Children who have just learned to walk like to take something with them. Gift shops and nursery suppliers ask us for a wooden pull toy for ages one to three: a crouching rabbit on four wheels, towed by a cord or pushed by its back. It should read as a rabbit from the front as well as from the side. Buyers want to see natural wood, with its colour coming from the wood and not from paint.

It will be used indoors on hard floors and rugs, mouthed, dropped, leaned on and wiped with a damp cloth. Small pieces must not come loose: anything that fits a cylinder 31.7 mm across and 57.1 mm deep is a choking hazard. The toy is packed in our existing gift box, with its cord stowed neatly on it.

| Need | Target or limit |
|---|---|
| Yearly volume | 2,000 |
| Works cost, packed | 15 euros at most |
| Room in the box | 240 long, 80 wide, 115 mm high |
| Mass | 350 g at most |
| Towing hand | 320 to 420 mm above the floor, all wheels staying down |
| Towing force, hard level floor | 0.5 N at most |
| Free cord | 800 mm at most (EN 71-1); no bead or loop at its end if over 305 mm (ASTM F963) |
| Pull on any part a child can grip | 70 N |
| Twist on wheels and cord fixing | 0.34 N m |
| Hand leaning on head or rump, level floor | 200 N |
| Side slope without tipping | 20 degrees |
| Rug edge passing under the body | 3 mm |
| Room humidity | 30 to 80%, wheels still turning |

**Design reasoning**

**What a toddler does to it**

Towing is the easy load. The abuse sets the sizes: 70 N on an ear, a wheel or the cord, a twist of 0.34 N m, and a child leaning on head or rump with 200 N. Wood is strong along the grain and weak across it, about 5 MPa in tension for maple, so I settle the grain direction first. Ears, forelegs and back all run roughly nose to tail, and the grain goes that way too.

**One board or three**

I could glue up three layers and leave gaps in the middle one for the spaces between ears and legs. That means three blanks and a gluing operation for each toy, and the cord fixing would sit in a middle layer only 11 mm thick. The cost aim favours one planed maple board with two routed slots. At 2,000 a year a router with simple fixtures needs no dedicated tooling.

The board is 27 mm thick. The side outline covers about 13,000 mm², so at 0.7 g/cm³ each millimetre weighs about 9 g. A 36 mm board would add some 80 g to a 290 g toy and break the mass limit. A 20 mm board would leave ears of 6.5 mm beside a 7 mm slot; mine are 10 mm. The body is 216 mm long and its ears reach 102 mm above the floor, which leaves room in the box.

The ears worry me most. If the slot went down to 77 mm above the floor all along, it would cut right through under the ears, and each would stand free for some 35 mm behind the nape. I leave a web between them, its top at 89 mm, which ties them together. The crown, at about 92 mm, hides it from the front. The web stops 15 mm short of the tips, so they still read as two ears. I estimate a peak of 3.5 MPa across the grain under 70 N, still to be tested. The same pull on the 6.5 mm ears, scaled by thickness squared, would give about 8 MPa.

**Wheels that cannot come off**

Wheels could turn on fixed pins, but each pin then needs a head or a screw, which is another small part to lose. I glue the wheels to axles that turn in the body. The wheels trap the axle, and the play acts over the full 27 mm of body width: 0.85 mm there lets it tilt 1.8 degrees, against 3.6 in a 13.5 mm wheel bore.

The front wheels are 27 mm across and the rear ones 42 mm. Four small wheels would put the rear axle at 13.5 mm, with about 2 mm of wood under a 6.8 mm hole. At 21 mm there is over 8 mm, and the large wheels look like haunches. They are 20.5 mm wide against 13.5 mm in front, so 7 mm of each shows outside the front wheel.

Width also keeps the toy upright. I take the centre of mass as no higher than 50 mm. Judged by the narrower front wheels alone, the tread reaches 27.2 mm from the centre plane, or 26.2 mm with the body shifted sideways. That tips at 27.7 degrees, or about 26 after the 1.8 degrees of tilt in the bearings.

A 70 N pull at the rim bends the front axle by 70 × 13.5 = 945 N mm. On 5.95 mm dowel that is 46 MPa, against about 90 for rosewood along the grain. At the rear the moment is 1,470 N mm. The same dowel would see 71 MPa, too near the limit for a material that varies, so the rear axle is 7.95 mm and sees 30 MPa.

The wheels, axles and peg are rosewood. It gives the dark contrast without paint, though the buyer must see to its proof of legal origin.

**Wood in wood, through the seasons**

The bearing holes are 6.8 and 8.8 mm, so both axles have 0.85 mm of play. A 3% swelling of the larger axle takes 0.24 mm of it. Each wheel stands 1 mm off the flank; the same swelling of the board takes 0.8 mm of that 2 mm total. The play also lets four wheels settle on an uneven floor. With waxed holes and a friction of 0.4, towing takes about 0.4 × 2.84 N × 3/13.5 = 0.25 N, so bought bearings would add cost for nothing.

**Holding the cord**

A steel screw eye would go into end grain, where threads hold poorly. I turn a rosewood peg instead and glue its shank into the chest, along the grain of both pieces. The cord passes through a 2.2 mm eye in the peg's head and is knotted round a waist behind it, so the knot cannot follow it through.

The twist sets the thickness of the peg. Its collar seats in the round top of the slot that parts the forelegs, and the head is as thick. An 8.5 mm slot would take a collar of 7.5 mm, and a 5.5 mm waist would then leave a 1 mm step to hold the knot. That waist would carry 16 × 340/(π × 5.5³) = 10.4 MPa in shear, against about 14 for rosewood, and its corners might locally reach the strength of the wood. Thickening the waist alone would take away the step.

So the slot is 11 mm wide, the collar and head are 10 mm across and the waist is 8 mm. The step stays at 1 mm, and the shear falls to 16 × 340/(π × 8³) = 3.4 MPa. The shank is 7.95 mm thick and sees 4.4 MPa under its glue groove. Each foreleg keeps 8 mm of wood: 70 N sideways at the axle bends it by 70 × 12.5 = 875 N mm, about 3.3 MPa along the grain over a root 25 mm high.

A 300 mm cord would allow a bead at its end. With 40 mm of it in the fist, 260 mm remains, while the lowest hand is already 282 mm above the peg, so the front wheels would lift. I choose 620 mm free, with a plain end. The cord then rises at 29 to 41 degrees and stays clear of the muzzle. For packing it goes four times round the neck, in a cove 2.5 mm deep and 8.7 mm wide on each side.

**Making and assembling**

The board is routed in four set-ups. Both axle holes are drilled in one of them, so the axles are parallel. The tightest hollow in the outline has a 5.5 mm radius, which a 10 mm cutter can enter. Wheels are turned, drilled and parted from round billets, then faced on the back. Axles are sawn from dowel, chamfered and grooved for glue. The peg is turned from rod and its eye drilled in a jig. The cotton twine is bought, 2 mm thick and rated at 200 N or more.

All parts are sanded, and the body is varnished with glue faces and bearings masked. One wheel is glued to each axle. The bearings are waxed, the axles go through the body with their free ends wrapped to keep wax off the glue faces, and the second wheels are pushed on against a removable spacer. The peg follows, with the countersunk mouth of its eye upward. After the glue has cured, the cord is threaded, tied with a reef knot, locked with a drop of glue and wound up.

**Checking it against the brief**

- **Box:** met, at 216 × 70 × 102 mm in 240 × 80 × 115 mm.
- **Mass:** met, at 290 g of 350 g.
- **Hand height:** met by calculation for 320 to 420 mm. The pull lifts with about 0.2 N, against an estimated 0.9 N on the front wheels.
- **Towing force:** met by calculation, about 0.25 N of 0.5 N.
- **Cord:** met, 620 mm of 800 mm, with no bead or loop.
- **70 N pull:** to be tested. At 3 MPa of glue strength a front wheel holds about 600 N and the peg about 630 N. The ears have the estimated margin above, and the eye's mouth may bruise under the cord.
- **Twist:** to be tested. The wheels have ample glue, but with one held, the front axle sees 16 × 340/(π × 5.95³) = 8.2 MPa in shear, of about 14. The peg's waist sees about a quarter of the strength of rosewood, which leaves room for the higher stress at its corners. Gripping the dome alone also loads the eye across the grain, so the first lot must include that case. A child could choke on a head that snaps off, so the peg must pass the twist test before release.
- **200 N lean:** strength met by calculation. The front axle sees 35 MPa, the rear 25, of about 90, and the neck under 1.5 of 5 across the grain. Tipping stays open: a hand behind the rear axle, 11 mm behind the top of the rump, lifts the front wheels, so that axle must move back.
- **Side slope:** met by calculation, about 26 degrees against 20.
- **Rug edge:** met for 3 mm. The paws clear the floor by 4.5 mm with the play taken up.
- **Humidity:** to be tested; the clearances allow for 3% movement.
- **Small parts:** to be tested, with drops. Front wheels, front axle and peg would fit the choking cylinder, so a glue that withstands saliva and damp cloths must be specified.
- **Mouthing:** not shown. Rosewood can sensitise skin and is left bare; it and the varnish must be cleared for toys, or replaced.
- **Cost:** not costed. Work times, materials and packing must be summed against 15 euros before release. The one-piece body, stock dowel, plain bearings and lack of dedicated tooling serve it.

There is no steering, so the wheels skid in bends. I accept that for two plain axles.

design.py (build123d, millimetres) builds the pieces and their assembly, and ends with product, the parts list, where each made piece names the folder of its shop programs. Its other words: bodies: what moves as one, the first standing still; joins: how the copies of a body hold; joints: a tree, each at 0 in the pose drawn; rolls: how it runs on the floor; cables: drawn only; order: each copy with the way it comes from, and how far; show: about six seconds of the product at work; along: threaded on before the wire is fixed; yearly: how many are made in a year; spec: the ratings, loads, sizes and flows of such a product.

FILE: design.py
"""Wooden pull-along rabbit. It faces -y, and its front axle stands over the origin."""
from math import cos, dist, radians, sin, sqrt

from build123d import *


# Body
LENGTH, HEIGHT, THICK = 216, 102, 27
EDGE_R = 1  # round flanks and cheeks; the edges of slots and coves are eased by hand, drawn sharp
NOSE_Y, CHEST_Y, PAW_Y = -13.5, 12, -10.5  # from the front axle
TAIL_Y = NOSE_Y + LENGTH
OUTLINE = [  # corners of the side outline, clockwise: y, z, radius
    (-15.5, 63.5, 2),  # nose
    (-7, 73, 40),  # bridge of the nose
    (13.5, 93, 30),  # crown
    (38, 90.5, 16),  # root of the ears
    (64, 103.5, 60),  # top of the ears
    (102, 99.5, 5),  # tips of the ears
    (82, 81.5, 40),  # underside of the ears
    (58, 80.5, 6),  # nape
    (60, 67, 6),  # withers
    (85, 69, 70),  # hollow of the back
    (150, 94, 65),  # rump
    (183, 53, 6),  # root of the tail
    (TAIL_Y, 60, 10.5),  # top of the tail
    (TAIL_Y, 31, 10.5),  # underside of the tail
    (182, 36, 6),  # under the tail
    (173, 8, 28),  # heel
    (100, 8, 8),  # hind toes
    (94, 25, 10),  # groin
    (68, 20, 60),  # belly
    (42, 23, 14),  # armpit
    (27, 6.5, 20),  # elbow
    (PAW_Y, 4.5, 8),  # sole of the forepaws
    (PAW_Y, 22, 13),  # top of the forepaws
    (CHEST_Y, 31.5, 10),  # root of the forelegs
    (CHEST_Y, 48, 17),  # chest
    (32, 68.5, 5.5),  # throat
    (-1, 59.5, 20),  # chin
]
NOSE_R, CHEEK_R = 4, 50  # the muzzle, seen from above
CHEEK_Y = NOSE_Y + NOSE_R + sqrt((CHEEK_R - NOSE_R) ** 2 - (CHEEK_R - THICK / 2) ** 2)  # cheeks run out here
CHEEK_Z = 59  # just under the chin
THROAT, NAPE = (0, 57), (65, 74.5)  # centre line of the cove that narrows the neck
COVE_R, COVE_DEPTH = 5, 2.5  # takes four turns of the cord
EAR_SLOT = 7
EAR_SLOT_Y, EAR_SLOT_Z, EAR_SLOT_R = (35, 103), 77, 3  # its ends, its lowest level and its inside corners
WEB_Y, WEB_Z, WEB_R = 80, 89, 8  # back, top and corner of the web in it, which keeps the ears from splitting
EAR_TIP = [(THICK + EAR_SLOT) / 4, 92, 95]  # where a child pulls it
LEG_SLOT = 11  # its top is round, about the peg
SEAT_Y = CHEST_Y + 0.5  # floor of the leg slot, on which the peg seats
WHEELBASE = 140

# Wheels and axles
FRONT_D, FRONT_W, FRONT_EDGE_R = 27, 13.5, 0.8
REAR_D, REAR_W = 42, 20.5
BEVEL_DEPTH, INNER_BEVEL, OUTER_BEVEL = 3.5, 6, 4
WHEEL_GAP = 1  # from wheel to flank
WHEEL_X = THICK / 2 + WHEEL_GAP
FRONT_BORE, REAR_BORE = 6, 8  # through the wheels' centres, for dowel of these sizes
GLUE_PLAY, BEARING_OVERSIZE = 0.05, 0.8
FRONT_AXLE_D, REAR_AXLE_D = FRONT_BORE - GLUE_PLAY, REAR_BORE - GLUE_PLAY
FRONT_BEARING, REAR_BEARING = FRONT_BORE + BEARING_OVERSIZE, REAR_BORE + BEARING_OVERSIZE
FRONT_AXLE_L, REAR_AXLE_L = 2 * (WHEEL_X + FRONT_W), 2 * (WHEEL_X + REAR_W)
FRONT_HUB, REAR_HUB = (0, FRONT_D / 2), (WHEELBASE, REAR_D / 2)  # y, z
LEAD_IN = 0.5  # chamfer on axles and peg
GROOVE_W, GROOVE_DEPTH, GROOVE_PITCH, GROOVES = 1.1, 0.3, 4, 2  # for glue, at each end of an axle

# Chest peg
PEG_Z = 37.5
HEAD_D, TIP_D, TIP_L = 10, 3.5, 0.5  # a dome with a flat pip
BARREL_L = 6  # the straight part of the head, behind the dome
WAIST_D, WAIST_L, WAIST_R = 8, 5, 1.5  # takes the knot, and bears a twist of 0.34 N m
COLLAR_L = 1.5  # as thick as the head
PEG_HOLE_D, PEG_HOLE_L, SHANK_L = 8, 15, 12  # with room for spare glue
SHANK_D = PEG_HOLE_D - GLUE_PLAY
VENT_END = 0.5  # a spiral groove spreads the glue and vents the hole, to this far under the collar
WAIST_Z, HEAD_Z = COLLAR_L + WAIST_L / 2, COLLAR_L + WAIST_L
DOME_Z = HEAD_Z + BARREL_L
TIP_Z = DOME_Z + sqrt(HEAD_D**2 - TIP_D**2) / 2 + TIP_L
EYE_D, EYE_SINK, EYE_Z = 2.2, 3, HEAD_Z + 3.5  # across the head, countersunk where the cord leaves
EYE_Y, EYE_ANGLE = SEAT_Y - EYE_Z, 60  # as glued in

# Cord: bought cotton twine of two plies, breaking at 200 N or more. 620 of it is free, so that a standing child tows
# the toy on all wheels; EN 71-1 allows a pull-along toy 800, and ASTM F963 forbids a bead or loop at its end.
CORD_D, PLY_D, LAY = 2, 1.3, 6
KNOT_R, MOUTH_R, FLANK_X = (WAIST_D + CORD_D) / 2, (HEAD_D + PLY_D) / 2, (THICK + CORD_D) / 2
KNOT = [  # a reef knot round the waist, locked with glue: radius, angle and height on the peg
    *[(KNOT_R, a - 90, WAIST_Z + PLY_D * a / 360) for a in range(-300, 301, 30)],  # as plain turns
    (MOUTH_R, EYE_ANGLE + 180, HEAD_Z), (MOUTH_R, EYE_ANGLE + 180, EYE_Z),  # to the eye, which the knot cannot pass
    (MOUTH_R, EYE_ANGLE, EYE_Z),  # and through it
]
TURNS = [  # stowed in the cove: half width, and y, z at throat and nape
    (12.5, (17.5, 60.5), (61, 71)), (12, (16, 62), (60, 72.5)),
    (12, (14, 62.5), (60, 74)), (13, (12, 62), (60, 75.5)),
]
CORD = [
    (2, -4, 11.5), (1, -4, 15.5), (-0.5, 1.5, 24), (0.5, 6, 30),  # short end, lying on the axle
    *[(r * cos(radians(a)), SEAT_Y - z, PEG_Z + r * sin(radians(a))) for r, a, z in KNOT],
    (-2.5, 12, 49.5), (-6.5, 16, 55),  # over the chest
    *[point for x, throat, nape in TURNS for point in ((-x, *throat), (-x, *nape), (x, *nape), (x, *throat))],
    (-13, 11.5, 61), (-FLANK_X, 20, 59.5), (-FLANK_X, 29, 54), (-FLANK_X, 32, 42),  # free end, down the flank
]


def side_outline():
    """The rabbit seen from the side."""
    with BuildSketch() as side:
        with BuildLine():
            FilletPolyline([c[:2] for c in OUTLINE], radius=[c[2] for c in OUTLINE], close=True)
        make_face()
    return side.face()


def muzzle_outline():
    """The muzzle seen from above: two cheeks run from the flanks to a round nose."""
    with BuildSketch() as muzzle:
        with Locations((THICK / 2 - CHEEK_R, CHEEK_Y)):
            Circle(CHEEK_R)
        mirror(about=Plane.YZ, mode=Mode.INTERSECT)
        fillet(muzzle.vertices().sort_by(Axis.Y)[0], NOSE_R)
    return muzzle.face()


def ear_slot():
    """The room between the ears, over the web and behind it."""
    (front, back), top = EAR_SLOT_Y, HEIGHT + EAR_SLOT
    with BuildPart() as slot:
        with BuildSketch(Plane.YZ) as side:
            Polygon((front, WEB_Z), (WEB_Y, WEB_Z), (WEB_Y, EAR_SLOT_Z), (back, EAR_SLOT_Z), (back, top), (front, top),
                    align=None)
            fillet(side.vertices().sort_by_distance((WEB_Y, WEB_Z))[0], WEB_R)
        extrude(amount=EAR_SLOT / 2, both=True)
        fillet(slot.edges(), EAR_SLOT_R)
    return slot.part


def make_body():
    seat = Plane.XZ.offset(-SEAT_Y)
    with BuildPart() as body:
        with BuildSketch(Plane.YZ):
            add(side_outline())
        extrude(amount=THICK / 2, both=True)
        with BuildSketch(Plane.XY.offset(CHEEK_Z)):  # cheeks
            Rectangle(2 * THICK, 2 * CHEEK_Y)
            add(muzzle_outline(), mode=Mode.SUBTRACT)
        extrude(amount=HEIGHT, mode=Mode.SUBTRACT)
        fillet(body.faces().filter_by(Axis.X).edges().filter_by(GeomType.CIRCLE), EDGE_R)  # runs on over brows and chin
        with BuildSketch(Plane((0, *THROAT), (1, 0, 0), Vector(0, *NAPE) - Vector(0, *THROAT))):  # neck
            with GridLocations(THICK + 2 * (COVE_R - COVE_DEPTH), 0, 2, 1):
                Circle(COVE_R)
        extrude(amount=dist(THROAT, NAPE), mode=Mode.SUBTRACT)
        add(ear_slot(), mode=Mode.SUBTRACT)
        with BuildSketch(seat):  # between the forelegs
            SlotArc(Edge.make_line((0, 0), (0, PEG_Z)), LEG_SLOT)
        extrude(amount=SEAT_Y - NOSE_Y, mode=Mode.SUBTRACT)
        with BuildSketch(seat), Locations((0, PEG_Z)):  # for the peg
            Circle(PEG_HOLE_D / 2)
        extrude(amount=-PEG_HOLE_L, mode=Mode.SUBTRACT)
        for hub, bearing in (FRONT_HUB, FRONT_BEARING), (REAR_HUB, REAR_BEARING):
            with Locations(Plane.YZ), Locations(hub):
                Hole(bearing / 2)
    return body.part


def make_front_wheel():
    with BuildPart() as wheel:
        with BuildSketch():
            Circle(FRONT_D / 2)
        extrude(amount=FRONT_W)
        fillet(wheel.edges().filter_by(GeomType.CIRCLE), FRONT_EDGE_R)
        Hole(FRONT_BORE / 2)
    return wheel.part


def make_rear_wheel():
    """The inner face lies at z = 0."""
    r = REAR_D / 2
    with BuildPart() as wheel:
        with BuildSketch(Plane.XZ):
            Polygon((0, 0), (r - BEVEL_DEPTH, 0), (r, INNER_BEVEL), (r, REAR_W - OUTER_BEVEL),
                    (r - BEVEL_DEPTH, REAR_W), (0, REAR_W), align=None)
        revolve(axis=Axis.Z)
        Hole(REAR_BORE / 2)
    return wheel.part


def axle(d, length):
    with BuildPart() as dowel:
        Cylinder(d / 2, length)
        chamfer(dowel.edges().filter_by(GeomType.CIRCLE), LEAD_IN)
        with BuildSketch(Plane.XZ):
            with Locations([(d / 2 - GROOVE_DEPTH, length / 2 - GROOVE_PITCH * (k + 1)) for k in range(GROOVES)]):
                Rectangle(d, GROOVE_W, align=Align.MIN)
            mirror(about=Plane.XZ)
        revolve(axis=Axis.Z, mode=Mode.SUBTRACT)
    return dowel.part


def make_front_axle():
    return axle(FRONT_AXLE_D, FRONT_AXLE_L)


def make_rear_axle():
    return axle(REAR_AXLE_D, REAR_AXLE_L)


def make_chest_peg():
    """The collar bears at z = 0, and the head points to +z."""
    with BuildPart() as peg:
        with BuildSketch(Plane.XZ):
            with Locations((0, DOME_Z)):
                Circle(HEAD_D / 2)
            Rectangle(HEAD_D, TIP_Z, align=Align.MIN, mode=Mode.INTERSECT)
            Rectangle(TIP_D / 2, TIP_Z, align=Align.MIN)
            Rectangle(HEAD_D / 2, DOME_Z, align=Align.MIN)
            Rectangle(SHANK_D / 2, SHANK_L, align=(Align.MIN, Align.MAX))
            with Locations((WAIST_D / 2 + WAIST_R, WAIST_Z)):
                SlotOverall(WAIST_L, 2 * WAIST_R, rotation=90, mode=Mode.SUBTRACT)
        revolve(axis=Axis.Z)
        chamfer(peg.faces().sort_by(Axis.Z)[0].edges(), LEAD_IN)
        with Locations(Plane.YZ.offset(HEAD_D / 2)), Locations((0, EYE_Z)):  # eye
            CounterSinkHole(EYE_D / 2, EYE_SINK / 2, counter_sink_angle=90)
        for turn in range(SHANK_L // GROOVE_PITCH):  # spiral glue groove
            start = -VENT_END - GROOVE_PITCH * (turn + 1)
            with BuildLine():
                Helix(GROOVE_PITCH, GROOVE_PITCH, SHANK_D / 2, center=(0, 0, start))
            with BuildSketch(Plane.XZ), Locations((SHANK_D / 2, start)):
                Rectangle(2 * GROOVE_DEPTH, GROOVE_W, align=(Align.CENTER, Align.MAX))
            sweep(is_frenet=True, mode=Mode.SUBTRACT)
    return peg.part


def ply(side):
    """Points along one ply of the cord, a quarter of a twist apart."""
    path, outward = FilletPolyline(CORD, radius=CORD_D), Vector(side, 0, 0)
    count = round(4 * path.length / LAY)
    for k in range(count + 1):
        outward = path.tangent_at(k / count).cross(outward).normalized()
        yield path.position_at(k / count) + outward * (CORD_D - PLY_D) / 2


if __name__ == "__main__":
    front_wheel, rear_wheel = make_front_wheel(), make_rear_wheel()
    assembly = Compound(children=[
        Location() * make_body(),  # Body-1
        Location((0, *FRONT_HUB), (0, 90, 0)) * make_front_axle(),  # Front axle-1
        Location((-WHEEL_X, *FRONT_HUB), (0, -90, 0)) * front_wheel,  # Front wheel-1
        Location((WHEEL_X, *FRONT_HUB), (0, 90, 0)) * front_wheel,  # Front wheel-2
        Location((0, *REAR_HUB), (0, 90, 0)) * make_rear_axle(),  # Rear axle-1
        Location((-WHEEL_X, *REAR_HUB), (0, -90, 0)) * rear_wheel,  # Rear wheel-1
        Location((WHEEL_X, *REAR_HUB), (0, 90, 0)) * rear_wheel,  # Rear wheel-2
        Location((0, SEAT_Y, PEG_Z), (90, 0, EYE_ANGLE)) * make_chest_peg(),  # Chest peg-1
    ])

product = {
    "name": "Wooden pull-along rabbit",
    "yearly": 2000,
    "pieces": {
        "Body": {"folder": "body", "material": "maple", "finish": "#cf9a42 varnished wood"},
        "Front wheel": {"folder": "front_wheel", "material": "rosewood", "finish": "rosewood"},
        "Rear wheel": {"folder": "rear_wheel", "material": "rosewood", "finish": "rosewood"},
        "Front axle": {"folder": "front_axle", "material": "rosewood", "finish": "rosewood"},
        "Rear axle": {"folder": "rear_axle", "material": "rosewood", "finish": "rosewood"},
        "Chest peg": {"folder": "chest_peg", "material": "rosewood", "finish": "rosewood"},
    },
    "bodies": {
        "rabbit": ["Body-1", "Chest peg-1"],
        "front wheels": ["Front axle-1", "Front wheel-1", "Front wheel-2"],
        "rear wheels": ["Rear axle-1", "Rear wheel-1", "Rear wheel-2"],
    },
    "joins": [
        ["Front wheel-1", "Front axle-1", "glue"], ["Front wheel-2", "Front axle-1", "glue"],
        ["Rear wheel-1", "Rear axle-1", "glue"], ["Rear wheel-2", "Rear axle-1", "glue"],
        ["Chest peg-1", "Body-1", "glue"],
    ],
    "joints": [  # waxed axles that float 1 each way and bear on the tops of their holes, drawn centred
        {"name": "front axle", "type": "hinge", "on": "rabbit", "moves": "front wheels", "at": [0, *FRONT_HUB], "axis": [1, 0, 0]},
        {"name": "rear axle", "type": "hinge", "on": "rabbit", "moves": "rear wheels", "at": [0, *REAR_HUB], "axis": [1, 0, 0]},
    ],
    "rolls": {"along": [0, -1, 0], "wheels": [["front axle", "Front wheel-1"], ["rear axle", "Rear wheel-1"]]},
    # one cotton cord, threaded through the peg's eye and knotted behind it; each of its plies is drawn as a cable
    "cables": [{"d": PLY_D, "finish": "#b23a55 fabric", "through": [["rabbit", p] for p in ply(side)]} for side in (-1, 1)],
    "order": [  # the bearings are waxed, the second wheels go on against spacers, and the cord comes last
        {"put": ["Body-1"]},
        {"group": "front", "steps": [{"put": ["Front axle-1"]}, {"put": ["Front wheel-1"], "from": [-1, 0, 0], "travel": 20}]},
        {"group": "rear", "steps": [{"put": ["Rear axle-1"]}, {"put": ["Rear wheel-1"], "from": [-1, 0, 0], "travel": 30}]},
        {"put": ["@front"], "from": [-1, 0, 0], "travel": FRONT_AXLE_L},
        {"put": ["@rear"], "from": [-1, 0, 0], "travel": REAR_AXLE_L},
        {"put": ["Front wheel-2", "Rear wheel-2"], "from": [1, 0, 0], "travel": 30},
        {"put": ["Chest peg-1"], "from": [0, -1, 0], "travel": 40},
    ],
    "show": [{"move": {"roll": 300}, "seconds": 4}, {"move": {"roll": 0}, "seconds": 2}],
    "spec": {
        "size": [LENGTH, REAR_AXLE_L, HEIGHT],
        "grams": 290,
        "loads": [  # the pull test for toys, and a hand that leans on rump or head
            {"on": "Chest peg-1", "newtons": 70, "way": [0, -1, 0], "at": [0, EYE_Y, PEG_Z]},
            {"on": "Chest peg-1", "newtons": 70, "way": [0, 0, 1], "at": [0, EYE_Y, PEG_Z]},
            {"on": "Body-1", "newtons": 70, "way": [1, 0, 0], "at": EAR_TIP},
            {"on": "Body-1", "newtons": 70, "way": [0, 0, 1], "at": EAR_TIP},
            {"on": "Front wheel-2", "newtons": 70, "way": [1, 0, 0], "at": [WHEEL_X + FRONT_W / 2, 0, FRONT_D]},
            {"on": "Rear wheel-2", "newtons": 70, "way": [1, 0, 0], "at": [WHEEL_X + REAR_W / 2, WHEELBASE, REAR_D]},
            {"on": "Body-1", "newtons": 200, "way": [0, 0, -1], "at": [0, 130, 81.5]},
            {"on": "Body-1", "newtons": 200, "way": [0, 0, -1], "at": [0, 24, 91.5]},
        ],
    },
}
